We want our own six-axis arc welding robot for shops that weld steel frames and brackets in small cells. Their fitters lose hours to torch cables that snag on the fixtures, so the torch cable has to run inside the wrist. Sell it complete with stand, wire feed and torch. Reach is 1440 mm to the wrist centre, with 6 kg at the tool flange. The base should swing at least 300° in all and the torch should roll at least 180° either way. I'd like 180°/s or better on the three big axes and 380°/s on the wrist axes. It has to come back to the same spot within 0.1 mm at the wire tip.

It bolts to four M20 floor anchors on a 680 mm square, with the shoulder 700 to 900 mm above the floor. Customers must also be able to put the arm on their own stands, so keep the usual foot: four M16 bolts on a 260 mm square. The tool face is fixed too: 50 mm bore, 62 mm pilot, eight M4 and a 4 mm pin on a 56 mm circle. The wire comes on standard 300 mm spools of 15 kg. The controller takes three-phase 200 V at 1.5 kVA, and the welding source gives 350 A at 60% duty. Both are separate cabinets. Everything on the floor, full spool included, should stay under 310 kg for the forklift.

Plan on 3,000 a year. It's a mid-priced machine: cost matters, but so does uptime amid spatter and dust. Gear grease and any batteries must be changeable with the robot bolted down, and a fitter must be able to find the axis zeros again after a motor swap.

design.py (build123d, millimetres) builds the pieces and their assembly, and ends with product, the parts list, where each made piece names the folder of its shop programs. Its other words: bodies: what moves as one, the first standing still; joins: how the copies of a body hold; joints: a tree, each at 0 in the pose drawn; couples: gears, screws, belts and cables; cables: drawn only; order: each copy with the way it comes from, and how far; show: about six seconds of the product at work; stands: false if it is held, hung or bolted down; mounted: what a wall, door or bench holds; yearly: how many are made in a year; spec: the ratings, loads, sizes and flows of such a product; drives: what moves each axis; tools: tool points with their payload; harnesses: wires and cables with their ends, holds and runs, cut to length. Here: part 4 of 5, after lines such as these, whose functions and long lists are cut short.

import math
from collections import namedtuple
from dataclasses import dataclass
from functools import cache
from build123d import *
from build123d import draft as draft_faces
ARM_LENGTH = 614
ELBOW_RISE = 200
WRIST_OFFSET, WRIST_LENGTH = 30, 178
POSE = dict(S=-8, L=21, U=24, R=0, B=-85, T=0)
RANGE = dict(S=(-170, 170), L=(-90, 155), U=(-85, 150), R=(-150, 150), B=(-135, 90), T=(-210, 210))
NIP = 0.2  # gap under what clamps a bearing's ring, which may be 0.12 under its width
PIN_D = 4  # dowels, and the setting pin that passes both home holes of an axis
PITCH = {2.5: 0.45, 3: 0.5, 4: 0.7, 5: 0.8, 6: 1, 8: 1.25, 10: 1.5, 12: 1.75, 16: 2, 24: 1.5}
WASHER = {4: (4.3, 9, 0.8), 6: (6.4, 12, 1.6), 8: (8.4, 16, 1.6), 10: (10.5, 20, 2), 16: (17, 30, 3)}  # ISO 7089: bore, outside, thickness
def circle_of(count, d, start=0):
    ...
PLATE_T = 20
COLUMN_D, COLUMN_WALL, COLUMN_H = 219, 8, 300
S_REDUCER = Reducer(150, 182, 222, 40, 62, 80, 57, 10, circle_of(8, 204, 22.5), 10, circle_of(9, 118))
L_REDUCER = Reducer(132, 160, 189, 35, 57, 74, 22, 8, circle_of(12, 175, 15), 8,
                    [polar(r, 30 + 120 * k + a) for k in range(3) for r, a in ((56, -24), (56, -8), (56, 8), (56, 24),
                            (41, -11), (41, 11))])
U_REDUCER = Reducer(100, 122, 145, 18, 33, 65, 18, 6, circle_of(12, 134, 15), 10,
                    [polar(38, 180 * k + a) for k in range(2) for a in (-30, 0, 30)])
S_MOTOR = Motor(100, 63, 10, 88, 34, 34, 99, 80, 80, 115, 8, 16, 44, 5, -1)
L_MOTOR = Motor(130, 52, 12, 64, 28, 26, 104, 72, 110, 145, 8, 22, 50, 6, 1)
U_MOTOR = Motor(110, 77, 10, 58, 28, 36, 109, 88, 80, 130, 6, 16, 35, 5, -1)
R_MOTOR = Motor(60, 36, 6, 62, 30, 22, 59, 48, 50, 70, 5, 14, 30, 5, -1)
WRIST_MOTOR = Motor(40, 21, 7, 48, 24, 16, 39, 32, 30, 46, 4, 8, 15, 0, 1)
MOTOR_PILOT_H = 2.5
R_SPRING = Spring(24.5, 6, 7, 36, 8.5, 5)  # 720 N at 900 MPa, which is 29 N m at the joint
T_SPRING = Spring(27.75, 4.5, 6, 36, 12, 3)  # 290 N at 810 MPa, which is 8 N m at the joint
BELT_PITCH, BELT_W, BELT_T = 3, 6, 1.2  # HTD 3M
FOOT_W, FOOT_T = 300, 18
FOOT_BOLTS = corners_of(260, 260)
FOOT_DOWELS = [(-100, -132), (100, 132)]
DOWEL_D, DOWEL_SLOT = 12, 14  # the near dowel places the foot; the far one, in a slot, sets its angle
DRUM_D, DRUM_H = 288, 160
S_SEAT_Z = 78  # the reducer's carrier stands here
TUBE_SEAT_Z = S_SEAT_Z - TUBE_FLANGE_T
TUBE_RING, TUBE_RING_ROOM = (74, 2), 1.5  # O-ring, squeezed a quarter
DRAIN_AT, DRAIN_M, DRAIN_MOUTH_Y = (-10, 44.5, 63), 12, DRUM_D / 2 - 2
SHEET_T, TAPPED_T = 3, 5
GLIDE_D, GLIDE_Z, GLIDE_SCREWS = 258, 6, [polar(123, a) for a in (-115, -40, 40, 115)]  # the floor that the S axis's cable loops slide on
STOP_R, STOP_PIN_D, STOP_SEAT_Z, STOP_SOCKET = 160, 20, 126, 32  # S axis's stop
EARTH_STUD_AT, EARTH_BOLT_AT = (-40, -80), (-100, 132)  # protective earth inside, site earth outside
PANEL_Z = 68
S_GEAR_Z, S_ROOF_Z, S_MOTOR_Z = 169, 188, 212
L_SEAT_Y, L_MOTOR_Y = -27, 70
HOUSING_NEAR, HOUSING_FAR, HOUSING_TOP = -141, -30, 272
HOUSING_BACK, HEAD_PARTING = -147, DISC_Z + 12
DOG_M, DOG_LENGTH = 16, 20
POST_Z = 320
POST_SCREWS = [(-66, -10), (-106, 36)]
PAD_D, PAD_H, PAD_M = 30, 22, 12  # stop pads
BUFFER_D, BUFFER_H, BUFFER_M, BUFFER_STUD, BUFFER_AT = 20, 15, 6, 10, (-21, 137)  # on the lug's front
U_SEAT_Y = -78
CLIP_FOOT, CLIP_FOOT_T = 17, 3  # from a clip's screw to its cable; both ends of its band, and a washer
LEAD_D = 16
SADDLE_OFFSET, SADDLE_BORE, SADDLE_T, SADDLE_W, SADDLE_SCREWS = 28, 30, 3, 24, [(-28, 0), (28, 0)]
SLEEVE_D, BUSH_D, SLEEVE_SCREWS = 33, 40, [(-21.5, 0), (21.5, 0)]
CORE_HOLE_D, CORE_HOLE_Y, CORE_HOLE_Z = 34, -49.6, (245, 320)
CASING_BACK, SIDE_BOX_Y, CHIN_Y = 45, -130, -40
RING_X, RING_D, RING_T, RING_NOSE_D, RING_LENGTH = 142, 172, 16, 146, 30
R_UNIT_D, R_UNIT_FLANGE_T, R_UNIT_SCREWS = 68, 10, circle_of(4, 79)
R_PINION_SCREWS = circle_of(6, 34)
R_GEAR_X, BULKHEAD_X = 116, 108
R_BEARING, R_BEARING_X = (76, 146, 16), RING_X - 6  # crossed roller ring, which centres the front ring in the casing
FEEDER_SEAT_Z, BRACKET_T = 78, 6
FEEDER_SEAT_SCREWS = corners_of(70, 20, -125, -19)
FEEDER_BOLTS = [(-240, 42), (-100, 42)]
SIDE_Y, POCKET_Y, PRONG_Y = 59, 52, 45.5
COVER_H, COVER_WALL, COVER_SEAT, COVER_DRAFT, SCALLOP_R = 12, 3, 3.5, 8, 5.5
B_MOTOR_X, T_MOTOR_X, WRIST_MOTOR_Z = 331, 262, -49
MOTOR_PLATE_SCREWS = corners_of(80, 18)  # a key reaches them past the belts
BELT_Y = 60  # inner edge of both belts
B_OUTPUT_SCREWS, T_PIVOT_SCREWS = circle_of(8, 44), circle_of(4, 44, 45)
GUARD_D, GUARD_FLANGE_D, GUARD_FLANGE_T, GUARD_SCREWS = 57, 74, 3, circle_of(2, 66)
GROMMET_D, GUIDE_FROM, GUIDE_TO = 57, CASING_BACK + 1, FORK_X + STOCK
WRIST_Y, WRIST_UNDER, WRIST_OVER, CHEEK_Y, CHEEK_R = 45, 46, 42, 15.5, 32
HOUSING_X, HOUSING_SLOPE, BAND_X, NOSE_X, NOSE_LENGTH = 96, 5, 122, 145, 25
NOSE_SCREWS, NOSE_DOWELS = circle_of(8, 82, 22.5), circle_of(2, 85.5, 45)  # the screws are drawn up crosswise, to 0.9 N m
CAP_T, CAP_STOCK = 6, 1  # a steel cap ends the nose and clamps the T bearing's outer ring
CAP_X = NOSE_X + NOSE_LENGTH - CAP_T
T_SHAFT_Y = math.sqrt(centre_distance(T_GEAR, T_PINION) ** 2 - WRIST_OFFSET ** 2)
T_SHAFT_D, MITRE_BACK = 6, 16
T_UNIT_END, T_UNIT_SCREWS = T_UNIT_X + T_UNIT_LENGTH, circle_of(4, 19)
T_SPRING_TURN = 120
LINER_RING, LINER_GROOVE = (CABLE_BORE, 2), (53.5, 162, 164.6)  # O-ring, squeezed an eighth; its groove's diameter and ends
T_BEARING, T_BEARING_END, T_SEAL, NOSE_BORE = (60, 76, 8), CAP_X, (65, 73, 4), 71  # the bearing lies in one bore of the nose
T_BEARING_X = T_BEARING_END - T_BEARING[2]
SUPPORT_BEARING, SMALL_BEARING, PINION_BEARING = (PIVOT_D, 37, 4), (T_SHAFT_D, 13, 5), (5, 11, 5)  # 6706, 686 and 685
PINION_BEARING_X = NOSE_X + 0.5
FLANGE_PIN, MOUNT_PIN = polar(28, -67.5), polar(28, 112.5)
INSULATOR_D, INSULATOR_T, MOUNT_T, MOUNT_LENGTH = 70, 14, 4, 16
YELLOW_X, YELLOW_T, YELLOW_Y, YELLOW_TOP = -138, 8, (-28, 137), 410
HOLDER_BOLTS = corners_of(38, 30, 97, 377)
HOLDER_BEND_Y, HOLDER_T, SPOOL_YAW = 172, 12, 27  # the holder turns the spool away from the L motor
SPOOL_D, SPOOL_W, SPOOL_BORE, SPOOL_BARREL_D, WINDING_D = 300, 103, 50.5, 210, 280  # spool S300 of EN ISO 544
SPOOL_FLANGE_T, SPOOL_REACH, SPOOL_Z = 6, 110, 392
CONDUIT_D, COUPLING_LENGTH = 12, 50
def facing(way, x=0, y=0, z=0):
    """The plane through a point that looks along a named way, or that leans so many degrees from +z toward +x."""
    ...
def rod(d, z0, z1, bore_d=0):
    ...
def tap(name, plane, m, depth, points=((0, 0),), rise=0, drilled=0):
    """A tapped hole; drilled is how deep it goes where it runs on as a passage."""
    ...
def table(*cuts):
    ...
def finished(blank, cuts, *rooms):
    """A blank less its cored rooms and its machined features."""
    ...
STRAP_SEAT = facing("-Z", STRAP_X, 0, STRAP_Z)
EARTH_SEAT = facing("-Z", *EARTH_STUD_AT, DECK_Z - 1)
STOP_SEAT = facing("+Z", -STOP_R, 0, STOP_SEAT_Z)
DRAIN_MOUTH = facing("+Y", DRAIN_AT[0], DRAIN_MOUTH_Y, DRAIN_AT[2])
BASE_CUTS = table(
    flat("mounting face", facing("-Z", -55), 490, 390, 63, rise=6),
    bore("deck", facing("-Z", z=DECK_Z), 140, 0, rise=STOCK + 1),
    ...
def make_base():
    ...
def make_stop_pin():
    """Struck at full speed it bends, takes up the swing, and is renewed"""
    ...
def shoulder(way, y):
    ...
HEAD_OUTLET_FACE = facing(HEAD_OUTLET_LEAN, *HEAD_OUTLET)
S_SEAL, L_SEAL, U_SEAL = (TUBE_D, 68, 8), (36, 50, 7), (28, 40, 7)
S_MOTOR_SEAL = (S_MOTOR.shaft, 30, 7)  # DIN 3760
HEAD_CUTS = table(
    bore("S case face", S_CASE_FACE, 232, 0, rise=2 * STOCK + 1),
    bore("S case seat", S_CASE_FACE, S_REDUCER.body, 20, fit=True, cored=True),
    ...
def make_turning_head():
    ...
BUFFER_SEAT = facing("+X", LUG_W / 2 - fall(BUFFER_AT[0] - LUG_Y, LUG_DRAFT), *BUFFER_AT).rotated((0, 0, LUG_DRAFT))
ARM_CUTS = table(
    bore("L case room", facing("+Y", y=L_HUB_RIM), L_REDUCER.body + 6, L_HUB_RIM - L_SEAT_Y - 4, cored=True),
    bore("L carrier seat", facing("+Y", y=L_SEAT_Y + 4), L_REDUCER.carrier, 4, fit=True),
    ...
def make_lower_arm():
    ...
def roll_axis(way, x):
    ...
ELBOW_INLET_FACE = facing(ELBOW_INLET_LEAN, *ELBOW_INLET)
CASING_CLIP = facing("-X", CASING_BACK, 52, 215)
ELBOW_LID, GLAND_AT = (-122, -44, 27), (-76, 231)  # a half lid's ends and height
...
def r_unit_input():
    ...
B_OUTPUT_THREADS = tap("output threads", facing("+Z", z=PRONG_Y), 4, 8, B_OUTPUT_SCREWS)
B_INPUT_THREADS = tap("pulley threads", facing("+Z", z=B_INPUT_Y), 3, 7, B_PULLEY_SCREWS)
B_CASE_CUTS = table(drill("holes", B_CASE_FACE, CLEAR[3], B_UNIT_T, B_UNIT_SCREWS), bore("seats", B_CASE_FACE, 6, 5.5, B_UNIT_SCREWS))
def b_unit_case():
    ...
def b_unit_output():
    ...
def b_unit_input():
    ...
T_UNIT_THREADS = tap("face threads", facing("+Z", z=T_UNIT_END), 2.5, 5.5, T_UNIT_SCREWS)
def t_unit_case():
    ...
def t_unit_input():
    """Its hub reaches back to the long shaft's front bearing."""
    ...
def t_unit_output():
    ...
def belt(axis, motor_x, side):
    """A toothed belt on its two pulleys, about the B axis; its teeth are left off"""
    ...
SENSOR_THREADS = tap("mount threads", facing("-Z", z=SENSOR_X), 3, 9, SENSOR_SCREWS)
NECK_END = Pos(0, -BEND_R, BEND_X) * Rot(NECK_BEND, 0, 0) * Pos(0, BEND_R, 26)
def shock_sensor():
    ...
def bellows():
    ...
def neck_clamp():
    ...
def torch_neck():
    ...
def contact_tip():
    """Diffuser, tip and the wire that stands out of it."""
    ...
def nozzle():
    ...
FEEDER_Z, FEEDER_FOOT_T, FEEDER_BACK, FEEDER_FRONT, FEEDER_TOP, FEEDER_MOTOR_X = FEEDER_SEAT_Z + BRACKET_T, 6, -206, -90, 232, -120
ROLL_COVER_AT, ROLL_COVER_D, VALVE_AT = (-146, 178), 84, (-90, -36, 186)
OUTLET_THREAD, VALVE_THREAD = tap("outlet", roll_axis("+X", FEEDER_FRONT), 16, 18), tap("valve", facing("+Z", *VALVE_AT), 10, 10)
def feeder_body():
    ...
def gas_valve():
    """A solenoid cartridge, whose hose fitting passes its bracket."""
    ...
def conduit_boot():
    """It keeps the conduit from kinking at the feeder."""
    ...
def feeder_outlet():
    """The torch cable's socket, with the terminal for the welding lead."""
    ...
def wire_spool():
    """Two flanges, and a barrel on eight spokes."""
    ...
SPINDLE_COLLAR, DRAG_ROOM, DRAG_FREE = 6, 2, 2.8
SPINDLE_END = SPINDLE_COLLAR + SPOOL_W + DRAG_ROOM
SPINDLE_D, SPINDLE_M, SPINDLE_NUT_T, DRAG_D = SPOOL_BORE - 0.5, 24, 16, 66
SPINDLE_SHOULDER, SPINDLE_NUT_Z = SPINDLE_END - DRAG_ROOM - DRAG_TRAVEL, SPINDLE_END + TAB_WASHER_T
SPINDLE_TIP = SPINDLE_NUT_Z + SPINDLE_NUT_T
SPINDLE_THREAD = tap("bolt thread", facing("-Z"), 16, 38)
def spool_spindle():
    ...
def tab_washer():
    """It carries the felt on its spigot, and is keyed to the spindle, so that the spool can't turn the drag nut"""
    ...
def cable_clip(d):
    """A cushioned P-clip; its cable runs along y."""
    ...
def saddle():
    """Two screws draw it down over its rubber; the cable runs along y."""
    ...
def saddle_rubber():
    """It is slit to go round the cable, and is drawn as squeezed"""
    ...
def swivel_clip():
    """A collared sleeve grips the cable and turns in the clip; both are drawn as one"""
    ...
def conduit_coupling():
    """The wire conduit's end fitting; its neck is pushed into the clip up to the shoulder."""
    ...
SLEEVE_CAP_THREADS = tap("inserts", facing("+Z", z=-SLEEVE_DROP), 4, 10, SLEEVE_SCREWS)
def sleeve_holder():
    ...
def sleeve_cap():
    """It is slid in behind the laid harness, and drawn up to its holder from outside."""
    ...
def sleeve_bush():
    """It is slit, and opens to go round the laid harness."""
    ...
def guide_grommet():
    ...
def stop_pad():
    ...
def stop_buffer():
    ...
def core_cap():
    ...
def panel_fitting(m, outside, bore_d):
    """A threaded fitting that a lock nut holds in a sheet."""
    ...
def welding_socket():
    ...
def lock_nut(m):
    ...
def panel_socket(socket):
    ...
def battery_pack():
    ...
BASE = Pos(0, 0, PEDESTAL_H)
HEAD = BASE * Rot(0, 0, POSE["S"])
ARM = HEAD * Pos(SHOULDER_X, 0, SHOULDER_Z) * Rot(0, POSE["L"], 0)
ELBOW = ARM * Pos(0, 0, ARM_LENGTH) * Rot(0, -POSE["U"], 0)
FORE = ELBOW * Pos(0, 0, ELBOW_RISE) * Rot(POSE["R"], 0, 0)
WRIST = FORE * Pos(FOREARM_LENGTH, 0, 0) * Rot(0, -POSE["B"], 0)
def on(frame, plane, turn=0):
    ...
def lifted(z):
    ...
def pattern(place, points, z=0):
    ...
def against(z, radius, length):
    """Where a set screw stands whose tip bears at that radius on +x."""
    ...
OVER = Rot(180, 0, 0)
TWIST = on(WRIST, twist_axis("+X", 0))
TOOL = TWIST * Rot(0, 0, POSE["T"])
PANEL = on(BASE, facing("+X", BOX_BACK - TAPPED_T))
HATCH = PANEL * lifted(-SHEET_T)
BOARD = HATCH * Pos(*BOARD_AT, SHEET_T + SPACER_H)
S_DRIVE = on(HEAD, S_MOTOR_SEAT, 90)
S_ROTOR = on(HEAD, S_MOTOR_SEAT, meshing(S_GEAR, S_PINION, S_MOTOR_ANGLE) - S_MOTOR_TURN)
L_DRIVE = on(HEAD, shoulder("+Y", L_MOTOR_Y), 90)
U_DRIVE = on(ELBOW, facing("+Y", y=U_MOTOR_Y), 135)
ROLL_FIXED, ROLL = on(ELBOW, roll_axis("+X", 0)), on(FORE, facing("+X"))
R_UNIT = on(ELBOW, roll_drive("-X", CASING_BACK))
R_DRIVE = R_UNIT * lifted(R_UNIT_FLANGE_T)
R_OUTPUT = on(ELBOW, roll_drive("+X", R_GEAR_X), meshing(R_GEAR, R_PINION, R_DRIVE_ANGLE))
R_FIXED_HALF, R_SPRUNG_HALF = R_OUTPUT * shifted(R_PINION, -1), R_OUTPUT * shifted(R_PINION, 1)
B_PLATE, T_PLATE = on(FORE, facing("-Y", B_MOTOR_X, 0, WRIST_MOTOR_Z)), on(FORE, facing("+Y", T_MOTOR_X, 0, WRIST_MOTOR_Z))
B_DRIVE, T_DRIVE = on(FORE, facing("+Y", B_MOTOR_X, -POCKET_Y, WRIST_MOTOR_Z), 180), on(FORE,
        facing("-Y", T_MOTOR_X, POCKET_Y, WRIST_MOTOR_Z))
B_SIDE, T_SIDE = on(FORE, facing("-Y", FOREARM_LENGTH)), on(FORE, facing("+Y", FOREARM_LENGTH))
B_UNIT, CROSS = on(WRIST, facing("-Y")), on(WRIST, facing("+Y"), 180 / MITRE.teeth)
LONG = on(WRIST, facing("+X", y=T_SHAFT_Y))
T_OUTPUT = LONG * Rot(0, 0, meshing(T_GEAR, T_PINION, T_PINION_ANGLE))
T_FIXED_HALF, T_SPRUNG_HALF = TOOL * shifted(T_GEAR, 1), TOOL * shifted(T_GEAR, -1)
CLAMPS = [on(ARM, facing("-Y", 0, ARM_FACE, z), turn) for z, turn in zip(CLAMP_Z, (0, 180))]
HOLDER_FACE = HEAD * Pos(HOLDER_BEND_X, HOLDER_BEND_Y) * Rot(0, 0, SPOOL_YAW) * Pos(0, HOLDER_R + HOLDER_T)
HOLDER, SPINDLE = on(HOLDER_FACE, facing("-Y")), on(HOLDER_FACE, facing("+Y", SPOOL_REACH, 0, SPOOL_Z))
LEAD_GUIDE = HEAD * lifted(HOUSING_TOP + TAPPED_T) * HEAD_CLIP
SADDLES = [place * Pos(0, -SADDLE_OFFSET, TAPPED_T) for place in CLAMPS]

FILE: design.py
CONDUIT_CLIP = on(HOLDER_FACE, facing("+Y", CONDUIT_SCREW_AT[0], 0, CONDUIT_SCREW_AT[1]), CONDUIT_RISE - 90) * Pos(-CLIP_FOOT)
CONDUIT_END = on(CONDUIT_CLIP, facing("-Y", z=CONDUIT_D / 2 + 2))
HARNESS_CLIP, FEEDER_CLIP = on(ELBOW, CASING_CLIP), on(ELBOW, LEAD_BRACKET_SEAT) * LEAD_BRACKET_CLIP
ELBOW_LID_PLACE = on(ELBOW, facing("+X", CASING_BACK - SHEET_T))
FLAT_R = T_SHAFT_D / 2 - FLAT_DEPTH


def ports(frame, cuts, from_inside=False):
    """Where the plugs of grease ports stand; some ports are tapped from the inside."""
    return [frame * p * (lifted(-cut.depth) * OVER if from_inside else Pos()) for cut in cuts for p in cut.places()]


GREASE_PORTS = [*ports(HEAD, [HEAD_CUTS["S grease ports"]], True), *ports(HEAD, [HEAD_CUTS["L grease port"]]),
                *ports(ARM, [ARM_CUTS["L grease port"], ARM_CUTS["U grease port"]]),
                *ports(ELBOW, [cut for name, cut in CASING_CUTS.items() if "grease" in name]),
                *ports(WRIST, [cut for name, cut in WRIST_CUTS.items() if "grease" in name])]

if __name__ == "__main__":
    motor_plate, mitre_gear, clamp_plate, half_lid = make_motor_plate(), make_mitre_gear(), make_clamp_plate(), make_elbow_lid()
    bush, pad_place = sleeve_bush(), HEAD * HEAD_CUTS["pad thread"].places()[0]
    small_bearings = [T_SIDE * lifted(T_BEARING_Y), T_SIDE * lifted(T_PIVOT_END - SMALL_BEARING[2]), LONG * lifted(MITRE_BACK),
                      LONG * lifted(FRONT_BEARING_X)]
    assembly = Compound(children=[
        Pos() * make_floor_plate(),  # Floor plate-1
        lifted(PLATE_T) * make_column(),  # Column-1
        lifted(PLATE_T + COLUMN_H) * make_top_plate(),  # Top plate-1
        *[p * dowel(DOWEL_D, 36) for p in pattern(BASE, FOOT_DOWELS, -18)],  # Foot dowel
        BASE * make_base(),  # Base-1
        *[p * washer(16) for p in pattern(BASE, FOOT_BOLTS, FOOT_T)],  # Foot washer
        *[p * hex_bolt(16, 40, 24, 10) for p in pattern(BASE, FOOT_BOLTS, FOOT_T + WASHER[16][2])],  # Foot bolt
        on(BASE, STRAP_SEAT) * make_tie_strap(),  # Tie strap-1
        *[BASE * p * button_screw(5, 12) for p in BASE_CUTS["strap threads"].places(SHEET_T)],  # Strap screw
        BASE * lifted(GLIDE_Z - SHEET_T) * make_glide_plate(),  # Glide plate-1
        *[BASE * p * button_screw(4, 10) for p in BASE_CUTS["glide threads"].places(SHEET_T)],  # Glide screw
        PANEL * make_connector_plate(),  # Connector plate-1
        *[BASE * p * cap_screw(5, 12) for p in BASE_CUTS["panel threads"].places(TAPPED_T)],  # Panel screw
        PANEL * Pos(POWER_SOCKET.y, PANEL_Z) * OVER * panel_socket(POWER_SOCKET),  # Power socket-1
        PANEL * Pos(SIGNAL_SOCKET.y, PANEL_Z) * OVER * panel_socket(SIGNAL_SOCKET),  # Base socket-1
        *[PANEL * p * OVER * cap_screw(4, 8) for p in CONNECTOR_PLATE_CUTS["socket threads"].places(-TAPPED_T - 4)],  # Socket screw
        PANEL * Pos(*STUD_AT) * welding_socket(),  # Welding socket-1
        PANEL * Pos(*STUD_AT, TAPPED_T) * lock_nut(STUD_M),  # Welding socket nut-1
        PANEL * Pos(*GAS_AT) * panel_fitting(GAS_M, 16, 4),  # Gas union-1
        PANEL * Pos(*GAS_AT, TAPPED_T) * lock_nut(GAS_M),  # Gas union nut-1
        on(BASE, EARTH_SEAT) * washer(6),  # Earth washer-1
        on(BASE, EARTH_SEAT) * lifted(WASHER[6][2] + 1) * cap_screw(6, 12),  # Earth screw-1
        BASE * Pos(*EARTH_BOLT_AT, FOOT_T) * washer(8),  # Site earth washer-1
        BASE * Pos(*EARTH_BOLT_AT, FOOT_T + WASHER[8][2]) * cap_screw(8, 12),  # Site earth screw-1
        HATCH * make_battery_hatch(),  # Battery hatch-1
        *[p * OVER * rod(9, 0, 0.8, 4.3) for p in pattern(HATCH, HATCH_SCREWS)],  # Hatch washer
        *[p * OVER * cap_screw(4, 8) for p in pattern(HATCH, HATCH_SCREWS, -0.8)],  # Hatch screw
        *[p * spacer() for p in pattern(HATCH, BOARD_SCREWS, SHEET_T)],  # Board spacer
        BOARD * make_battery_board(),  # Battery board-1
        *[p * cap_screw(3, 6) for p in pattern(BOARD, BOARD_HOLES, BOARD_T)],  # Board screw
        HATCH * Pos(*BATTERY_AT, SHEET_T) * battery_pack(),  # Battery pack-1
        *[HATCH * p * cap_screw(3, 5) for p in BATTERY_HATCH_CUTS["battery threads"].places(2)],  # Battery screw
        on(BASE, STOP_SEAT) * make_stop_pin(),  # Stop pin-1
        on(BASE, STOP_SEAT) * rod(PAD_D, 0, DRUM_H - STOP_SEAT_Z, STOP_PIN_D - 0.5),  # Stop sleeve-1
        HEAD * HEAD_CUTS["dog thread"].plane.location * cap_screw(DOG_M, DOG_LENGTH),  # Stop dog-1
        pad_place * stop_pad(),  # Stop pad-1
        pad_place * lifted(PAD_H - PAD_M) * cap_screw(PAD_M, 25),  # Pad screw-1
        on(ARM, BUFFER_SEAT) * stop_buffer(),  # Stop buffer-1
        *[p * set_screw(8, 8) for p in GREASE_PORTS],  # Grease plug
        on(BASE, DRAIN_MOUTH) * set_screw(DRAIN_M, 12),  # Drain plug-1
        # S axis
        BASE * make_cable_tube(),  # Cable tube-1
        BASE * make_tube_liner(),  # Tube liner-1
        BASE * lifted(TUBE_SEAT_Z + TUBE_RING_ROOM / 2) * Torus(sum(TUBE_RING) / 2, TUBE_RING[1] / 2),  # Tube O-ring-1
        BASE * lifted(S_SEAT_Z) * s_reducer_carrier(),  # S reducer carrier-1
        *[BASE * p * washer(10) for p in BASE_CUTS["carrier screw holes"].places()],  # S carrier washer
        *[BASE * p * cap_screw(10, 45) for p in BASE_CUTS["carrier screw holes"].places(WASHER[10][2])],  # S carrier screw
        HEAD * lifted(S_SEAT_Z) * reducer_case(S_REDUCER),  # S reducer case-1
        *[HEAD * p * cap_screw(10, 40) for p in HEAD_CUTS["S case threads"].places(S_REDUCER.flange_to - S_REDUCER.flange_from)],  # S case screw
        HEAD * lifted(S_SEAT_Z) * s_reducer_input(),  # S reducer input-1
        HEAD * lifted(S_GEAR_Z) * make_s_gear(),  # S gear-1
        *[p * cap_screw(5, 12) for p in pattern(HEAD, S_GEAR_SCREWS, S_GEAR_Z + S_GEAR_WEB)],  # S gear screw
        HEAD * lifted(S_ROOF_Z + S_SEAL[2]) * OVER * lip_seal(*S_SEAL),  # S seal-1
        HEAD * make_turning_head(),  # Turning head-1
        S_DRIVE * s_motor_stator(),  # S motor-1
        S_DRIVE * lifted(S_MOTOR_SEAL[2] - MOTOR_PILOT_H) * OVER * lip_seal(*S_MOTOR_SEAL),  # S input seal-1
        S_DRIVE * motor_brake(S_MOTOR),  # S brake-1
        S_DRIVE * motor_encoder(S_MOTOR),  # S encoder-1
        S_ROTOR * motor_rotor(S_MOTOR),  # S rotor-1
        S_ROTOR * lifted(-S_MOTOR.shaft_length) * make_s_pinion(),  # S pinion-1
        *[HEAD * p * cap_screw(8, 25) for p in HEAD_CUTS["S motor threads"].places(S_MOTOR.flange)],  # S motor screw
        S_ROTOR * against(22 - S_MOTOR.shaft_length, S_MOTOR.shaft / 2 + 0.4 * S_MOTOR.key, 4) * set_screw(4, 4),  # Key screw-1
        HEAD * lifted(HOUSING_TOP) * make_head_lid(),  # Head lid-1
        *[HEAD * p * cap_screw(5, 12) for p in HEAD_CUTS["lid threads"].places(TAPPED_T)],  # Head lid screw
        on(HEAD, facing("+X", HOUSING_BACK - SHEET_T)) * make_housing_cover(),  # Housing cover-1
        *[HEAD * p * cap_screw(5, 12) for p in HEAD_CUTS["cover threads"].places(SHEET_T)],  # Housing cover screw
        *[HEAD * p * cap_screw(5, 6) for name in ("housing thread", "shoulder threads") for p in HEAD_CUTS[name].places()],  # Blanking screw
        on(HEAD, HEAD_OUTLET_FACE) * bush,  # Sleeve bush-1
        # L axis
        on(HEAD, shoulder("+Y", L_SEAT_Y)) * reducer_case(L_REDUCER),  # L reducer case-1
        *[HEAD * p * cap_screw(8, 40) for p in HEAD_CUTS["L case threads"].places(L_REDUCER.flange_to - L_REDUCER.flange_from)],  # L case screw
        on(ARM, facing("+Y", y=L_SEAT_Y), 180) * reducer_carrier(L_REDUCER, L_SEAL[0] + 2, 41),  # L reducer carrier-1
        *[ARM * p * cap_screw(8, 30) for p in ARM_CUTS["L screw seats"].places()],  # L carrier screw
        L_DRIVE * lifted(L_SEAL[2] - 15) * OVER * lip_seal(*L_SEAL),  # L seal-1
        L_DRIVE * motor_stator(L_MOTOR),  # L motor-1
        L_DRIVE * motor_brake(L_MOTOR),  # L brake-1
        L_DRIVE * motor_encoder(L_MOTOR),  # L encoder-1
        L_DRIVE * motor_rotor(L_MOTOR),  # L rotor-1
        L_DRIVE * input_pinion(L_MOTOR, L_SEAL[0], 15, 92),  # L input pinion-1
        L_DRIVE * against(8 - L_MOTOR.shaft_length, L_MOTOR.shaft / 2 + 0.4 * L_MOTOR.key, 4) * set_screw(4, 4),  # Key screw-2
        *[HEAD * p * cap_screw(8, 25) for p in HEAD_CUTS["L motor threads"].places(L_MOTOR.flange)],  # L motor screw
        ARM * make_lower_arm(),  # Lower arm-1
        *[on(ARM, facing("+Y", 0, CORE_HOLE_Y, z)) * core_cap() for z in CORE_HOLE_Z],  # Core cap
        *[p * clamp_plate for p in CLAMPS],  # Clamp plate
        *[ARM * p * cap_screw(6, 12) for p in ARM_CUTS["clamp threads"].places(TAPPED_T)],  # Clamp screw
        *[p * sleeve_holder() for p in CLAMPS],  # Sleeve holder
        *[p * sleeve_cap() for p in CLAMPS],  # Sleeve cap
        *[p * button_screw(4, 45) for c in CLAMPS for p in pattern(c, SLEEVE_SCREWS, TAPPED_T)],  # Sleeve screw
        *[p * saddle_rubber() for p in SADDLES],  # Saddle rubber
        *[p * saddle() for p in SADDLES],  # Saddle
        *[p * cap_screw(6, 8) for s in SADDLES for p in pattern(s, SADDLE_SCREWS, SADDLE_T)],  # Saddle screw
        *[p * cable_clip(LEAD_D) for p in (HARNESS_CLIP, FEEDER_CLIP)],  # Lead clip
        LEAD_GUIDE * swivel_clip(),  # Lead guide-1
        CONDUIT_CLIP * cable_clip(CONDUIT_D),  # Conduit clip-1
        CONDUIT_END * conduit_coupling(),  # Conduit coupling-1
        *[p * Pos(CLIP_FOOT, 0, CLIP_FOOT_T) * cap_screw(5, 8) for p in (LEAD_GUIDE, CONDUIT_CLIP, HARNESS_CLIP, FEEDER_CLIP)],  # Clip screw
        # U axis
        on(ARM, facing("+Y", 0, U_SEAT_Y, ARM_LENGTH)) * reducer_carrier(U_REDUCER, U_SEAL[0] + 2, 39),  # U reducer carrier-1
        *[ARM * p * cap_screw(10, 35) for p in ARM_CUTS["U screw seats"].places()],  # U carrier screw
        on(ELBOW, facing("+Y", y=U_SEAT_Y)) * reducer_case(U_REDUCER),  # U reducer case-1
        *[ELBOW * p * cap_screw(6, 30) for p in CASING_CUTS["U case threads"].places(U_REDUCER.flange_to - U_REDUCER.flange_from)],  # U case screw
        ELBOW * make_elbow_casing(),  # Elbow casing-1
        U_DRIVE * lifted(U_SEAL[2] - 12) * OVER * lip_seal(*U_SEAL),  # U seal-1
        U_DRIVE * motor_stator(U_MOTOR),  # U motor-1
        U_DRIVE * motor_brake(U_MOTOR),  # U brake-1
        U_DRIVE * motor_encoder(U_MOTOR),  # U encoder-1
        U_DRIVE * motor_rotor(U_MOTOR),  # U rotor-1
        U_DRIVE * input_pinion(U_MOTOR, U_SEAL[0], 12, 76),  # U input pinion-1
        U_DRIVE * against(8 - U_MOTOR.shaft_length, U_MOTOR.shaft / 2 + 0.4 * U_MOTOR.key, 4) * set_screw(4, 4),  # Key screw-3
        *[ELBOW * p * cap_screw(6, 20) for p in CASING_CUTS["U motor threads"].places(U_MOTOR.flange)],  # U motor screw
        on(ELBOW, ELBOW_INLET_FACE) * bush,  # Sleeve bush-2
        *[ELBOW_LID_PLACE * Pos(0, GLAND_AT[1]) * p * half_lid for p in (Pos(), lifted(SHEET_T) * OVER)],  # Elbow lid
        ELBOW_LID_PLACE * Pos(*GLAND_AT) * panel_fitting(GLAND_M, 14, 14),  # Lid gland-1
        ELBOW_LID_PLACE * Pos(*GLAND_AT, SHEET_T) * lock_nut(GLAND_M),  # Lid gland nut-1
        *[ELBOW * p * cap_screw(4, 10) for p in CASING_CUTS["lid threads"].places(SHEET_T)],  # Elbow lid screw
        on(ELBOW, LEAD_BRACKET_SEAT) * make_lead_bracket(),  # Lead bracket-1
        *[ELBOW * p * cap_screw(5, 14) for p in CASING_CUTS["bracket threads"].places(TAPPED_T)],  # Lead bracket screw
        # R axis
        R_UNIT * r_unit_case(),  # R reducer case-1
        R_OUTPUT * OVER * lifted(R_UNIT_LENGTH) * finished(r_unit_spindle(), table(R_OUTPUT_THREADS, R_CENTRE_SEAT, R_CENTRE_THREAD)),  # R reducer output-1
        R_DRIVE * r_unit_input(),  # R wave generator-1
        *[p * cap_screw(4, 16) for p in pattern(R_UNIT, R_UNIT_SCREWS, R_UNIT_FLANGE_T)],  # R reducer screw
        R_DRIVE * motor_stator(R_MOTOR),  # R motor-1
        R_DRIVE * motor_brake(R_MOTOR),  # R brake-1
        R_DRIVE * motor_encoder(R_MOTOR),  # R encoder-1
        R_DRIVE * motor_rotor(R_MOTOR),  # R rotor-1
        *[R_UNIT * p * cap_screw(5, 12) for p in R_MOTOR_THREADS.places(R_MOTOR.flange)],  # R motor screw
        R_FIXED_HALF * make_r_pinion(),  # R pinion-1
        *[p * cap_screw(4, 12) for p in pattern(R_OUTPUT, R_PINION_SCREWS, R_PINION_WEB)],  # R pinion screw
        R_SPRUNG_HALF * make_r_scissor_gear(),  # R scissor gear-1
        R_OUTPUT * lifted(R_PINION_WEB) * Rot(0, 0, R_SPRING.gap / 2) * make_scissor_spring(),  # Scissor spring-1
        R_FIXED_HALF * Pos(*R_SPRING_PINS[0]) * spring_pin(R_SPRING.pin, 10),  # Scissor pin-1
        R_SPRUNG_HALF * Pos(*R_SPRING_PINS[1], R_SCISSOR_TOP - 10) * spring_pin(R_SPRING.pin, 10),  # Scissor pin-2
        R_OUTPUT * make_scissor_bush(),  # Scissor bush-1
        R_OUTPUT * lifted(R_SCISSOR_TOP - R_BUSH_SEAT) * cap_screw(6, 20),  # Scissor screw-1
        ROLL * make_r_gear(),  # R gear-1
        ROLL * make_r_shaft(),  # R shaft-1
        *[ROLL * p * cap_screw(5, 70) for p in R_GEAR_CUTS["screw holes"].places()],  # Forearm screw
        ROLL * lifted(R_BEARING_X) * r_bearing_inner(),  # R bearing inner ring-1
        ROLL_FIXED * lifted(R_BEARING_X) * finished(roller_ring(R_BEARING), R_BEARING_CUTS),  # R bearing outer ring-1
        *[ROLL_FIXED * lifted(R_BEARING_X) * p * cap_screw(5, 20) for p in R_BEARING_CUTS["seats"].places(-6)],  # R bearing screw
        ROLL_FIXED * make_front_ring(),  # Front ring-1
        *[ROLL_FIXED * p * cap_screw(6, 20) for p in FRONT_RING_CUTS["screw seats"].places(-6)],  # Ring screw
        ROLL_FIXED * lifted(RING_X + RING_LENGTH) * OVER * lip_seal(*R_FRONT_SEAL),  # R front seal-1
        ROLL_FIXED * lifted(BULKHEAD_X - R_REAR_SEAL[2]) * lip_seal(*R_REAR_SEAL),  # R rear seal-1
        on(ELBOW, roll_axis("-X", CASING_BACK)) * make_cable_guard(),  # Cable guard-1

        *[ELBOW * p * cap_screw(3, 10) for p in CASING_CUTS["guard threads"].places(GUARD_FLANGE_T)],  # Guard screw
        # forearm
        FORE * make_forearm(),  # Forearm-1
        ROLL * make_guide_tube(),  # Guide tube-1
        ROLL * lifted(GUIDE_TO) * guide_grommet(),  # Guide grommet-1
        on(FORE, facing("-Y", y=-SIDE_Y)) * make_right_cover(),  # Right cover-1
        on(FORE, facing("+Y", y=SIDE_Y)) * make_left_cover(),  # Left cover-1
        *[FORE * p * cap_screw(4, 10) for axis in "BT" for p in FOREARM_CUTS[f"{axis} cover threads"].places(COVER_SEAT)],  # Cover screw
        *[p * motor_stator(WRIST_MOTOR) for p in (B_DRIVE, T_DRIVE)],  # Wrist motor
        *[p * motor_brake(WRIST_MOTOR) for p in (B_DRIVE, T_DRIVE)],  # Wrist brake
        *[p * motor_encoder(WRIST_MOTOR) for p in (B_DRIVE, T_DRIVE)],  # Wrist encoder
        *[p * lifted(POCKET_Y) * OVER * motor_rotor(WRIST_MOTOR) for p in (B_PLATE, T_PLATE)],  # Wrist rotor
        *[p * lifted(POCKET_Y) * motor_plate for p in (B_PLATE, T_PLATE)],  # Motor plate
        *[p * cap_screw(4, 10) for side in (B_PLATE, T_PLATE) for p in pattern(side, WRIST_MOTOR_SCREWS, POCKET_Y + SHEET_T)],  # Wrist motor screw
        *[p * cap_screw(4, 10) for side in (B_PLATE, T_PLATE) for p in pattern(side, MOTOR_PLATE_SCREWS, POCKET_Y + SHEET_T)],  # Tension screw
        B_PLATE * make_b_motor_pulley(),  # B motor pulley-1
        T_PLATE * make_t_motor_pulley(),  # T motor pulley-1
        *[p * against(BELT_Y + BELT_W / 2, WRIST_MOTOR.shaft / 2 - FLAT_DEPTH, 4) * set_screw(3, 4) for p in (B_PLATE, T_PLATE)],  # Pulley screw
        B_SIDE * belt("B", B_MOTOR_X, -1),  # B belt-1
        T_SIDE * belt("T", T_MOTOR_X, 1),  # T belt-1
        # B axis
        B_SIDE * make_b_pulley(),  # B pulley-1
        *[B_SIDE * p * cap_screw(3, 25) for p in B_PULLEY_CUTS["screw seats"].places(-5)],  # B pulley screw
        B_SIDE * make_b_pivot(),  # B pivot-1
        *[p * cap_screw(4, 16) for p in pattern(B_SIDE, B_OUTPUT_SCREWS, PIVOT_TOP)],  # B output screw
        B_SIDE * b_unit_input(),  # B wave generator-1
        B_SIDE * b_unit_output(),  # B reducer output-1
        B_UNIT * b_unit_case(),  # B reducer case-1
        *[B_UNIT * p * cap_screw(3, 20) for p in B_CASE_CUTS["seats"].places(-5.5)],  # B case screw
        WRIST * make_wrist_body(),  # Wrist body-1
        TWIST * make_wrist_liner(),  # Wrist liner-1
        TOOL * lifted(sum(LINER_GROOVE[1:]) / 2) * Torus(sum(LINER_RING) / 2, LINER_RING[1] / 2),  # Liner O-ring-1
        T_SIDE * lifted(WRIST_Y - SUPPORT_BEARING[2]) * inner_ring(*SUPPORT_BEARING),  # Support bearing inner ring-1
        T_SIDE * lifted(WRIST_Y - SUPPORT_BEARING[2]) * outer_ring(*SUPPORT_BEARING),  # Support bearing outer ring-1
        T_SIDE * make_t_pivot(),  # T pivot-1
        *[p * cap_screw(4, 8) for p in pattern(T_SIDE, T_PIVOT_SCREWS, PIVOT_TOP)],  # T pivot screw
        # T axis
        CROSS * make_t_pulley(),  # T pulley-1
        CROSS * against(BELT_Y + BELT_W / 2, FLAT_R, 4) * set_screw(3, 4),  # Pulley screw-3
        CROSS * make_cross_shaft(),  # Cross shaft-1
        *[p * mitre_gear for p in (CROSS * lifted(T_SHAFT_Y), LONG)],  # Mitre gear
        *[on(p, MITRE_PIN_FACE) * lifted(0.5 - MITRE_HUB_D) * spring_pin(CROSS_PIN_D, 12) for p in (CROSS * lifted(T_SHAFT_Y), LONG)],  # Mitre pin
        *[p * inner_ring(*SMALL_BEARING) for p in small_bearings],  # Shaft bearing inner ring
        *[p * outer_ring(*SMALL_BEARING) for p in small_bearings],  # Shaft bearing outer ring
        LONG * make_long_shaft(),  # Long shaft-1
        LONG * make_shaft_sleeve(),  # Shaft sleeve-1
        LONG * t_unit_case(),  # T planetary case-1
        LONG * t_unit_input(),  # T planetary input-1
        T_OUTPUT * t_unit_output(),  # T planetary output-1
        TWIST * lifted(T_UNIT_END) * make_gearbox_plate(),  # Gearbox plate-1
        *[LONG * p * cap_screw(2.5, 8) for p in T_UNIT_THREADS.places(SHEET_T)],  # Planetary screw
        *[WRIST * p * cap_screw(3, 8) for p in WRIST_CUTS["plate threads"].places(SHEET_T)],  # Gearbox plate screw
        T_OUTPUT * make_t_pinion(),  # T pinion-1
        on(T_OUTPUT, CROSS_PIN_FACE) * lifted(0.5 - T_PINION_HUB) * spring_pin(CROSS_PIN_D, 12),  # Pinion pin-1
        LONG * lifted(PINION_BEARING_X) * inner_ring(*PINION_BEARING),  # Pinion bearing inner ring-1
        LONG * lifted(PINION_BEARING_X) * outer_ring(*PINION_BEARING),  # Pinion bearing outer ring-1
        T_FIXED_HALF * make_t_gear(),  # T gear-1
        T_SPRUNG_HALF * make_t_trim_gear(),  # T trim gear-1
        TOOL * lifted(T_SPRING_X) * Rot(0, 0, T_SPRING_TURN + T_SPRING.gap / 2) * make_t_spring(),  # T spring-1
        T_FIXED_HALF * Pos(*T_SPRING_PINS[1], FLANGE_FROM - NIP - 14) * spring_pin(T_SPRING.pin, 14),  # T spring pin-1
        T_SPRUNG_HALF * Pos(*T_SPRING_PINS[0], T_SPRING_X + T_SPRING.thickness - 14) * spring_pin(T_SPRING.pin, 14),  # T spring pin-2
        on(WRIST, T_PORT_FACE) * set_screw(4, 6),  # Port screw-1
        *[TOOL * p * cap_screw(2.5, 12) for p in T_GEAR_CUTS["screw holes"].places()],  # T gear screw
        TOOL * lifted(T_BEARING_X) * roller_race(T_BEARING),  # T bearing inner ring-1
        TWIST * lifted(T_BEARING_X) * roller_ring(T_BEARING),  # T bearing outer ring-1
        *[p * dowel(PIN_D, 30) for p in pattern(TWIST, NOSE_DOWELS, NOSE_X - 7)],  # Nose dowel
        TWIST * lifted(NOSE_X + NOSE_LENGTH) * OVER * lip_seal(*T_SEAL),  # T seal-1
        TWIST * lifted(NOSE_X) * make_wrist_nose(),  # Wrist nose-1
        TWIST * lifted(CAP_X) * make_bearing_cap(),  # Bearing cap-1
        *[p * cap_screw(3, 35) for p in pattern(TWIST, NOSE_SCREWS, CAP_X + CAP_T)],  # Nose screw
        TOOL * make_flange(),  # Flange-1
        # torch
        TOOL * Pos(*FLANGE_PIN, WRIST_LENGTH - 6) * dowel(PIN_D, 10),  # Flange dowel-1
        TOOL * Pos(*MOUNT_PIN, MOUNT_X + MOUNT_T - 8) * dowel(PIN_D, 8),  # Mount dowel-1
        TOOL * Pos(*SENSOR_PIN, SENSOR_X - 5) * dowel(SENSOR_PIN_D, 8),  # Sensor dowel-1
        TOOL * make_insulator(),  # Insulator-1
        *[TOOL * p * cap_screw(4, 12) for p in INSULATOR_CUTS["screw seats"].places(-9)],  # Insulator screw
        TOOL * make_torch_mount(),  # Torch mount-1
        *[TOOL * p * cap_screw(4, 12) for p in TORCH_MOUNT_CUTS["screw holes"].places()],  # Mount screw
        TOOL * shock_sensor(),  # Shock sensor-1
        *[TOOL * p * cap_screw(3, 25) for p in SENSOR_THREADS.places(MOUNT_LENGTH + 2)],  # Sensor screw
        TOOL * bellows(),  # Torch bellows-1
        TOOL * neck_clamp(),  # Neck clamp-1
        TOOL * torch_neck(),  # Torch neck-1
        TOOL * NECK_END * contact_tip(),  # Contact tip-1
        TOOL * NECK_END * nozzle(),  # Nozzle-1
        # wire supply
        ELBOW * lifted(FEEDER_SEAT_Z) * make_feeder_plate(),  # Feeder plate-1
        *[p * button_screw(6, 12) for p in pattern(ELBOW, FEEDER_SEAT_SCREWS, FEEDER_Z - 3.5)],  # Feeder plate screw
        ELBOW * feeder_body(),  # Wire feeder-1
        ELBOW * feeder_outlet(),  # Feeder outlet-1
        ELBOW * Pos(VALVE_AT) * gas_valve(),  # Gas valve-1
        ELBOW * conduit_boot(),  # Conduit boot-1
        *[p * hex_bolt(10, 25, 16, 6.4) for p in pattern(ELBOW, FEEDER_BOLTS, FEEDER_Z + FEEDER_FOOT_T)],  # Feeder bolt
        *[p * OVER * nyloc_nut() for p in pattern(ELBOW, FEEDER_BOLTS, FEEDER_SEAT_Z)],  # Feeder nut
        HEAD * Pos(YELLOW_BEND_X, 0, POST_Z) * make_transport_bracket(),  # Transport bracket-1
        *[p * cap_screw(12, 25) for p in pattern(HEAD, POST_SCREWS, POST_Z + YELLOW_T)],  # Bracket screw
        HOLDER * make_spool_holder(),  # Spool holder-1
        *[p * hex_bolt(10, 35, 16, 6.4) for p in pattern(on(HEAD, facing("+X", YELLOW_X)), HOLDER_BOLTS, YELLOW_T)],  # Holder bolt
        *[p * OVER * nyloc_nut() for p in pattern(on(HEAD, facing("+X", YELLOW_X)), HOLDER_BOLTS, -HOLDER_T)],  # Holder nut
        SPINDLE * spool_spindle(),  # Spool spindle-1
        SPINDLE * lifted(-HOLDER_T) * OVER * hex_bolt(16, 40, 24, 10),  # Spindle bolt-1
        SPINDLE * lifted(SPINDLE_COLLAR) * wire_spool(),  # Wire spool-1
        SPINDLE * lifted(SPINDLE_COLLAR) * rod(WINDING_D, SPOOL_FLANGE_T, SPOOL_W - SPOOL_FLANGE_T, SPOOL_BARREL_D),  # Welding wire-1
        SPINDLE * lifted(SPINDLE_END - DRAG_ROOM / 2) * rod(DRAG_D, -DRAG_FREE / 2, DRAG_FREE / 2, SPOOL_BORE),  # Drag washer-1
        SPINDLE * lifted(SPINDLE_END) * tab_washer(),  # Tab washer-1
        SPINDLE * lifted(SPINDLE_NUT_Z) * hex_nut(SPINDLE_M, DRAG_D, SPINDLE_NUT_T),  # Spindle nut-1
    ])


# ================================================================ product
BLUE, BLACK, STEEL, ZINC = "#1b5fc1 paint", "black paint", "steel", "zinc steel"
A356, BAR_ALUMINIUM = "aluminium A356", "aluminium 6061-T6"
S235, GEAR_STEEL, SHAFT_STEEL = "mild steel S235", "case-hardening steel 16MnCr5", "alloy steel 42CrMo4"


def point(frame, x=0, y=0, z=0):
    return list((frame * Pos(x, y, z)).position)


def way(frame, x=0, y=0, z=0):
    return list(((frame * Pos(x, y, z)).position - frame.position).normalized())


def move(frame, x=0, y=0, z=0):
    return list((frame * Pos(x, y, z)).position - frame.position)


def each(name, count, first=1):
    return [f"{name}-{first + k}" for k in range(count)]


def one(*names):
    return [f"{name}-1" for name in names]


def made(material, finish, *names):
    return {name: {"folder": name.lower().replace(" ", "_"), "material": material, "finish": finish} for name in names}


def standard(size, *names, **more):
    return {name: {"bought": size, **more} for name in names}


def unit(bought, *parts):
    """The parts of one bought unit: name, grams, finish, and its tapped holes if it has any."""
    return {name: {"bought": bought, "grams": grams, "finish": finish, "threads": [
        {"male": False, "d": cut.d, "pitch": PITCH[cut.d], "from": point(p), "to": point(p, z=-cut.depth)} for cut in taps
        for p in cut.places()]} for name, grams, finish, *taps in parts}


def servo(axis, rating, grams, *taps):
    return unit(f"AC servo motor 200 V {rating} with 24 V brake and absolute encoder", (f"{axis} motor", 0.55 * grams, BLACK, *taps),
                (f"{axis} rotor", 0.2 * grams, STEEL),
                (f"{axis} brake", 0.2 * grams, BLACK), (f"{axis} encoder", 0.05 * grams, "black plastic"))


def oil_tight_servo(axis, rating, grams):
    """The same with its maker's lip seal on the shaft."""
    parts = servo(axis, f"{rating} oil-tight,", grams)
    return {**parts, **standard(parts[f"{axis} motor"]["bought"], f"{axis} input seal", material="rubber NBR", finish="black rubber")}


def nut_thread(m):
    return tap("nut", facing("-Z"), m, LOCKNUT_T)


def key_thread(motor, sleeve_d):
    return tap("set screw", facing("+X", sleeve_d / 2, 0, 8 - motor.shaft_length), 4, (sleeve_d - motor.shaft) / 2 - 0.4 * motor.key)


pieces = {
    **made(S235, "#3d3b3e paint", "Floor plate", "Top plate"), **made(S235, "#54403a paint", "Column"),
    **made(A356, BLUE, "Base", "Turning head", "Elbow casing", "Forearm", "Wrist body", "Wrist nose"),
    **made(BAR_ALUMINIUM, BLUE, "Front ring"), **made("structural steel S355", BLUE, "Bearing cap"),
    **made("ductile iron", BLUE, "Lower arm"), **made("aluminium A380", BLUE, "Right cover", "Left cover"),
    **made(GEAR_STEEL, STEEL, "S gear", "S pinion", "R gear", "R pinion", "R scissor gear", "T gear", "T trim gear", "T pinion", "Mitre gear"),
    **made("spring steel", STEEL, "Scissor spring", "T spring"), **made("structural steel S355", ZINC, "Stop pin"),
    **made(SHAFT_STEEL, STEEL, "R shaft", "B pivot", "T pivot", "Scissor bush"),
    **made("hardened shaft steel", STEEL, "Cross shaft", "Long shaft"),
    **made(SHAFT_STEEL, ZINC, "Flange"),
    **made(BAR_ALUMINIUM, "aluminium", "Cable tube", "B motor pulley", "T motor pulley", "B pulley", "T pulley", "Shaft sleeve",
           "Wrist liner"), **made(BAR_ALUMINIUM, "black anodised aluminium", "Torch mount"),
    **made("acetal (POM)", "black plastic", "Tube liner", "Glide plate"),
    **made("PA6", "black plastic", "Cable guard", "Guide tube"), **made("phenolic laminate", "black plastic", "Insulator"),
    **made(S235, ZINC, "Connector plate", "Battery hatch", "Tie strap", "Elbow lid", "Clamp plate", "Motor plate", "Feeder plate",
           "Gearbox plate"),
    **made(S235, BLUE, "Head lid", "Housing cover"),
    **made(S235, "#e3ac12 paint", "Transport bracket"), **made(S235, BLACK, "Spool holder", "Lead bracket"),
    **made("FR4", "green plastic", "Battery board"),
    **oil_tight_servo("S", "1000 W, 3.18 N m, 3000 rpm, 5000 rpm at most,", 5500),
    **servo("L", "2000 W, 6.37 N m, 3000 rpm, 5000 rpm at most,", 8600),
    **servo("U", "750 W, 2.39 N m, 3000 rpm, 5000 rpm at most,", 4400), **servo("R", "200 W, 0.64 N m, 3000 rpm, 6000 rpm at most,", 1500),
    **servo("Wrist", "100 W, 0.32 N m, 3000 rpm, 6000 rpm at most,", 700,
            tap("flange", facing("-Z"), 4, WRIST_MOTOR.flange, circle_of(4, WRIST_MOTOR.bolt_circle, 45))),
    **unit("hollow cycloidal reducer, size 50, 490 N m, 32.5:1", ("S reducer case", 5600, STEEL),
           ("S reducer carrier", 8200, STEEL, carrier_threads(S_REDUCER)), ("S reducer input", 700, STEEL, S_INPUT_THREADS)),
    **unit("cycloidal reducer, size 80, 784 N m, 121:1", ("L reducer case", 3400, STEEL),
           ("L reducer carrier", 5900, STEEL, carrier_threads(L_REDUCER)), ("L input pinion", 350, STEEL, key_thread(L_MOTOR, L_SEAL[0]))),
    **unit("cycloidal reducer, size 25, 245 N m, 121:1", ("U reducer case", 1800, BLUE),
           ("U reducer carrier", 2900, STEEL, carrier_threads(U_REDUCER)), ("U input pinion", 180, STEEL, key_thread(U_MOTOR, U_SEAL[0]))),
    **unit("strain wave gearhead, size 17, 16 N m, 50:1", ("R reducer case", 520, "aluminium", R_MOTOR_THREADS),
           ("R reducer output", 380, STEEL, R_OUTPUT_THREADS, R_CENTRE_THREAD), ("R wave generator", 120, STEEL)),
    **unit("flat strain wave reducer, size 17, 16 N m, 100:1, with crossed roller bearing", ("B reducer case", 330, STEEL),
           ("B reducer output", 250, STEEL, B_OUTPUT_THREADS), ("B wave generator", 60, STEEL, B_INPUT_THREADS)),
    **unit("low-backlash planetary gearbox 26 mm, 3.5 N m, 4.5 N m peak, 8:1, 10 arcmin, with long cross-drilled shaft",
           ("T planetary case", 80, STEEL, T_UNIT_THREADS), ("T planetary input", 12, STEEL), ("T planetary output", 38, STEEL)),
    **unit("crossed roller bearing 76 x 146 x 16, with through holes in both rings", ("R bearing inner ring", 450, STEEL),
           ("R bearing outer ring", 850, STEEL)),
    **unit("crossed roller bearing RA6008, 60 x 76 x 8", ("T bearing inner ring", 40, STEEL), ("T bearing outer ring", 50, STEEL)),
    **unit("ball bearing 6706-2RS, 30 x 37 x 4", ("Support bearing inner ring", 3, STEEL), ("Support bearing outer ring", 5, STEEL)),
    **standard("toothed belt HTD 735-3M-6", "B belt", material="rubber CR", finish="black rubber", grams=10),
    **standard("toothed belt HTD 840-3M-6", "T belt", material="rubber CR", finish="black rubber", grams=12),
    **standard("ORING 74x2", "Tube O-ring", material="rubber NBR"), **standard("rubber bung 34 mm", "Core cap", material="rubber EPDM",
            finish=BLUE),
    **standard("ORING 50x2", "Liner O-ring", material="rubber FKM"),
    **standard("tube grommet 51 x 57", "Guide grommet", material="rubber CR", finish="black rubber"),
    **standard("buffer sleeve 20 x 30 x 34", "Stop sleeve", material="rubber NBR", finish="black rubber"),
    **standard("BEARING 685", "Pinion bearing inner ring", "Pinion bearing outer ring"),
    **standard("felt washer 50 x 66", "Drag washer", material="felt"),
    **standard("BEARING 686", "Shaft bearing inner ring", "Shaft bearing outer ring"),
    **{name: {"bought": "lip seal {} x {} x {}".format(*size), "material": "rubber NBR", "finish": "black rubber"}
       for name, size in (("S seal", S_SEAL), ("L seal", L_SEAL), ("U seal", U_SEAL), ("R rear seal", R_REAR_SEAL),
                          ("R front seal", R_FRONT_SEAL), ("T seal", T_SEAL))},
    **unit("air-cooled robot MIG torch 350 A with shock sensor", ("Shock sensor", 520, "stainless steel", SENSOR_THREADS),
           ("Torch bellows", 15, "black rubber"), ("Neck clamp", 85, "brass"),
           ("Torch neck", 120, "black plastic"), ("Contact tip", 45, "brass"), ("Nozzle", 50, "chrome")),
    **unit("four-roll wire feeder 24 V 90 W with gas valve and insulating foot", ("Wire feeder", 4000, BLACK, OUTLET_THREAD, VALVE_THREAD),
           ("Feeder outlet", 200, "aluminium"), ("Gas valve", 60, "chrome")),
    **standard("bend protection boot for 12 mm wire conduit", "Conduit boot", material="rubber CR", finish="black rubber"),
    **unit("spool of welding wire 1.2 mm, 15 kg", ("Wire spool", 600, "#d9ddd8 plastic"), ("Welding wire", 15000, "copper")),
    **unit("spool hub 50 mm with drag nut", ("Spool spindle", 300, "black plastic", SPINDLE_THREAD), ("Tab washer", 16, "black plastic"),
           ("Spindle nut", 60, "black plastic", tap("nut", facing("-Z"), SPINDLE_M, SPINDLE_NUT_T))),
    **unit("modular heavy-duty bulkhead connector 16B, 250 V: 4 poles of 40 A, 8 of 16 A, 29 of 10 A, and a leading earth contact",
           ("Power socket", 260, "grey paint")),
    **unit("heavy-duty bulkhead connector 10B, 42 poles, 10 A 250 V, coded", ("Base socket", 160, "grey paint")),
    **unit("insulated panel socket for welding cable, 400 A", ("Welding socket", 120, "black plastic"),
           ("Welding socket nut", 10, "brass", nut_thread(STUD_M))),
    **unit("push-in bulkhead union, 6 mm", ("Gas union", 20, "brass"), ("Gas union nut", 5, "brass", nut_thread(GAS_M))),
    **unit("lithium battery pack 3.6 V 5 Ah with lead, plug and foot", ("Battery pack", 45, "black plastic")),
    **unit("hexagon spacer M3 x 8, male and female", ("Board spacer", 2, "brass", tap("top", facing("+Z", z=SPACER_H), 3, 6))),
    **unit("hexagon socket grease plug M8", ("Grease plug", 3, ZINC)),
    **unit("conduit clamp NW32, upper half", ("Sleeve holder", 28, "black plastic")),
    **unit("conduit clamp NW32, lower half with threaded inserts", ("Sleeve cap", 16, "black plastic", SLEEVE_CAP_THREADS)),
    **standard("slit conduit grommet NW32", "Sleeve bush", material="rubber EPDM", finish="black rubber"),
    **unit("split cable gland M24 with split nut", ("Lid gland", 10, "grey plastic"), ("Lid gland nut", 3, "grey plastic", nut_thread(GLAND_M))),
    **unit("cushioned P-clip DIN 3016, 16 mm", ("Lead clip", 12, ZINC)),
    **unit("two-hole steel saddle 30 mm with rubber insert for a 16 mm cable", ("Saddle", 60, ZINC), ("Saddle rubber", 20, "black rubber")),
    **unit("cable clip with swivel sleeve, 16 mm", ("Lead guide", 14, ZINC)),
    **unit("cushioned P-clip DIN 3016, 12 mm", ("Conduit clip", 10, ZINC)),
    **unit("end fitting for wire conduit, 12 mm", ("Conduit coupling", 85, "brass")),
    **unit("stop pad 30 x 22, urethane on a steel core", ("Stop pad", 50, BLUE)),
    **unit("urethane buffer 20 x 15 on a steel plate with stud M6", ("Stop buffer", 12, BLUE)),
    **standard("ISO2338 12x36", "Foot dowel"), **standard("ISO4017 M16x40", "Foot bolt", "Spindle bolt"),
    **standard("ISO2338 4x30", "Nose dowel"), **standard("ISO2338 4x10", "Flange dowel"),
    **standard("ISO2338 4x8", "Mount dowel"), **standard("ISO2338 3x8", "Sensor dowel"),
    **unit("slotted spring pin 2 x 12, heavy duty", ("Pinion pin", 0.2, STEEL)),
    **unit("coiled spring pin 2 x 12, heavy duty", ("Mitre pin", 0.2, STEEL)),
    **unit("slotted spring pin 5 x 10, heavy duty", ("Scissor pin", 1, STEEL)),
    **unit("slotted spring pin 3 x 14, heavy duty", ("T spring pin", 0.5, STEEL)),
    **standard("ISO4026 M12x12", "Drain plug"), **standard("ISO4762 M16x20", "Stop dog", finish=BLUE),
    **standard("ISO7089 M16", "Foot washer"), **standard("ISO7089 M10", "S carrier washer"),
    **standard("ISO7089 M8", "Site earth washer"), **standard("ISO7089 M6", "Earth washer"),
    **standard("ISO4017 M10x25", "Feeder bolt"), **standard("ISO4017 M10x35", "Holder bolt"),
    **standard("ISO7040 M10", "Feeder nut", "Holder nut"),
    **standard("ISO4762 M12x25", "Bracket screw"), **standard("ISO4762 M12x25", "Pad screw", finish=BLUE),
    **standard("ISO4762 M10x45", "S carrier screw"), **standard("ISO4762 M10x40", "S case screw"),
    **standard("ISO4762 M10x35", "U carrier screw", finish=BLUE), **standard("ISO4762 M8x30", "L carrier screw", finish=BLUE),
    **standard("ISO4762 M8x40", "L case screw"), **standard("ISO4762 M8x25", "S motor screw", "L motor screw"),
    **standard("ISO4762 M6x30", "U case screw", finish=BLUE), **standard("ISO4762 M6x20", "Ring screw", finish=BLUE),
    **standard("ISO4762 M6x20", "U motor screw", "Scissor screw"), **standard("ISO4762 M6x12", "Clamp screw"),
    **standard("ISO7380 M6x12", "Feeder plate screw"), **standard("ISO7380 M5x12", "Strap screw"), **standard("ISO7380 M4x10", "Glide screw"),
    **standard("ISO4762 M5x14", "Lead bracket screw"), **standard("ISO4026 M4x6", "Port screw"),
    **standard("ISO4762 M5x6", "Blanking screw"), **standard("ISO4762 M6x8", "Saddle screw"),
    **standard("ISO4762 M5x70", "Forearm screw"), **standard("ISO4762 M5x20", "R bearing screw"), **standard("ISO4762 M5x8", "Clip screw"),
    **standard("ISO4762 M5x12", "Panel screw", "S gear screw", "Head lid screw", "Housing cover screw", "R motor screw"),
    **standard("ISO4762 M3x35", "Nose screw"), **standard("ISO4762 M4x16", "R reducer screw", "B output screw"),
    **standard("ISO4762 M4x12", "R pinion screw", "Insulator screw", "Mount screw"),
    **standard("ISO4762 M4x10", "Cover screw", finish=BLUE),
    **standard("ISO4762 M4x10", "Elbow lid screw", "Wrist motor screw", "Tension screw"), **standard("ISO7380 M4x45", "Sleeve screw"),
    **standard("ISO4762 M4x8", "Socket screw", "Hatch screw", "T pivot screw"), **standard("ISO7089 M4", "Hatch washer"),
    **standard("ISO4762 M6x12", "Earth screw"), **standard("ISO4762 M8x12", "Site earth screw"),
    **standard("ISO4762 M3x25", "B pulley screw", "Sensor screw"), **standard("ISO4762 M3x20", "B case screw"),
    **standard("ISO4762 M2.5x12", "T gear screw"), **standard("ISO4762 M2.5x8", "Planetary screw"),
    **standard("ISO4762 M3x10", "Guard screw"), **standard("ISO4762 M3x8", "Gearbox plate screw"),
    **standard("ISO4762 M3x6", "Board screw"), **standard("ISO4762 M3x5", "Battery screw"),
    **standard("ISO4026 M4x4", "Key screw"), **standard("ISO4026 M3x4", "Pulley screw"),
}
for name, m, z0, z1 in (("Board spacer", 3, 0, -SHEET_T), ("Grease plug", 8, 0, -8), ("Welding socket", STUD_M, 0, FITTING_THREAD),
                        ("Gas union", GAS_M, 0, FITTING_THREAD), ("Stop buffer", BUFFER_M, 0, -BUFFER_STUD),
                        ("Gas valve", VALVE_THREAD.d, 0, -VALVE_THREAD.depth),
                        ("Lid gland", GLAND_M, 0, FITTING_THREAD), ("Spool spindle", SPINDLE_M, SPINDLE_SHOULDER, SPINDLE_TIP)):
    pieces[name]["threads"].append({"male": True, "d": m, "pitch": PITCH[m], "from": [0, 0, z0], "to": [0, 0, z1]})
pieces["Feeder outlet"]["threads"] = [{**pieces["Wire feeder"]["threads"][0], "male": True, "to": [FEEDER_FRONT - 14, 0, ELBOW_RISE]}]


def motor_case(axis, k=1):
    return [f"{axis} {part}-{k}" for part in ("motor", "brake", "encoder")]


TORCH = one("Shock sensor", "Torch bellows", "Neck clamp", "Torch neck", "Contact tip", "Nozzle")
FEEDER = one("Wire feeder", "Feeder outlet", "Gas valve")
bodies = {
    "base": one("Floor plate", "Column", "Top plate", "Base"),
    "head": [*one("Turning head", "S reducer case", "S seal", "S input seal", "Head lid", "Sleeve bush", "L reducer case", "L seal", "Lead guide",
                  "Conduit clip", "Conduit coupling", "Clip screw", "Stop dog", "Housing cover",
                  "Transport bracket", "Spool holder", "Spool spindle", "Spindle bolt", "Drag washer", "Tab washer", "Spindle nut"), "Clip screw-2",
             *each("Grease plug", 3), *each("Housing cover screw", 5), *each("Blanking screw", 3),
             *motor_case("S"), *motor_case("L"), *each("S case screw", 8), *each("S motor screw", 4), *each("Head lid screw", 4),
             *each("L case screw", 12), *each("L motor screw", 4),
             *one("Stop pad", "Pad screw"), *each("Bracket screw", 2), *each("Holder bolt", 4), *each("Holder nut", 4)],
    "lower arm": [*one("Lower arm", "L reducer carrier", "U reducer carrier", "Stop buffer"), *each("L carrier screw", 18), *each("U carrier screw", 6),
                  *each("Clamp plate", 2), *each("Clamp screw", 4),
                  *each("Sleeve holder", 2), *each("Sleeve cap", 2), *each("Sleeve screw", 4), *each("Saddle", 2), *each("Saddle rubber", 2),
                  *each("Saddle screw", 4), *each("Grease plug", 2, 4), *each("Core cap", 2)],
    "elbow": [*one("Elbow casing", "U reducer case", "U seal", "Elbow lid", "Lid gland", "Lid gland nut", "R reducer case",
                   "R bearing outer ring", "Front ring", "R front seal", "R rear seal", "Cable guard", "Feeder plate", "Lead bracket"),
              "Sleeve bush-2", "Elbow lid-2", *each("Lead clip", 2), *each("Clip screw", 2, 3), *each("Lead bracket screw", 2),
              *each("Grease plug", 4, 6), *FEEDER, "Conduit boot-1", *motor_case("U"), *motor_case("R"),
              *each("U case screw", 12), *each("U motor screw", 4), *each("Elbow lid screw", 4), *each("R reducer screw", 4),
              *each("R motor screw", 4), *each("R bearing screw", 8), *each("Ring screw", 6), *each("Guard screw", 2),
              *each("Feeder plate screw", 4), *each("Feeder bolt", 2), *each("Feeder nut", 2)],
    "forearm": [*one("Forearm", "R gear", "R shaft", "R bearing inner ring", "Right cover", "Left cover", "B belt", "T belt", "B pivot",
                     "B reducer output", "T pivot", "Support bearing inner ring", "Guide tube", "Guide grommet"),
                *motor_case("Wrist"), *motor_case("Wrist", 2), *each("Forearm screw", 8), *each("Cover screw", 22), *each("Motor plate", 2),
                *each("Wrist motor screw", 4), *each("Tension screw", 8),
                *each("B output screw", 8), *each("T pivot screw", 4), *each("Shaft bearing outer ring", 2)],
    "wrist": [*one("Wrist body", "B reducer case", "Support bearing outer ring", "Shaft sleeve", "T planetary case", "Wrist liner",
                   "T bearing outer ring", "T seal", "Wrist nose", "Bearing cap", "Gearbox plate", "Pinion bearing outer ring", "Port screw"),
              *each("Grease plug", 4, 10), *each("Planetary screw", 4), *each("B case screw", 8), *each("Shaft bearing outer ring", 2, 3),
              *each("Nose screw", 8), *each("Nose dowel", 2), *each("Gearbox plate screw", 2)],

    "flange": [*one("Flange", "T gear", "T trim gear", "T bearing inner ring", "Liner O-ring", "Insulator", "Torch mount", "Flange dowel",
                    "Mount dowel", "Sensor dowel", "T spring"), *TORCH, *each("T gear screw", 8), *each("T spring pin", 2),
               *each("Insulator screw", 4), *each("Mount screw", 4), *each("Sensor screw", 4)],
    "S gear": [*one("S gear", "S reducer input"), *each("S gear screw", 6)],
    "S rotor": one("S rotor", "S pinion", "Key screw"),
    "L rotor": [*one("L rotor", "L input pinion"), "Key screw-2"],
    "U rotor": [*one("U rotor", "U input pinion"), "Key screw-3"],
    "R pinion": [*one("R pinion", "R reducer output", "R scissor gear", "Scissor spring", "Scissor bush", "Scissor screw"), *each("Scissor pin", 2),
                 *each("R pinion screw", 6)],
    "R rotor": one("R rotor", "R wave generator"),
    "B input": [*one("B pulley", "B wave generator"), *each("B pulley screw", 3)],
    "B rotor": one("Wrist rotor", "B motor pulley", "Pulley screw"),
    "T pinion": one("T pinion", "T planetary output", "Pinion pin", "Pinion bearing inner ring"),
    "long shaft": [*one("Long shaft", "T planetary input"), "Mitre gear-2", "Mitre pin-2", *each("Shaft bearing inner ring", 2, 3)],
    "cross shaft": [*one("Cross shaft", "T pulley", "Mitre gear", "Mitre pin"), "Pulley screw-3", *each("Shaft bearing inner ring", 2)],
    "T rotor": ["Wrist rotor-2", "T motor pulley-1", "Pulley screw-2"],
    "spool": one("Wire spool", "Welding wire"),
}


def main_axis(name, fixed, moves, frame, **along):
    return {"name": name, "type": "hinge", "on": fixed, "moves": moves, "at": point(frame), "axis": way(frame, **along),
            "range": [limit - POSE[name] for limit in RANGE[name]]}


def spindle(name, fixed, frame, z=0, sense=1):
    return {"name": name, "type": "hinge", "on": fixed, "moves": name, "at": point(frame, z=z), "axis": way(frame, z=sense)}
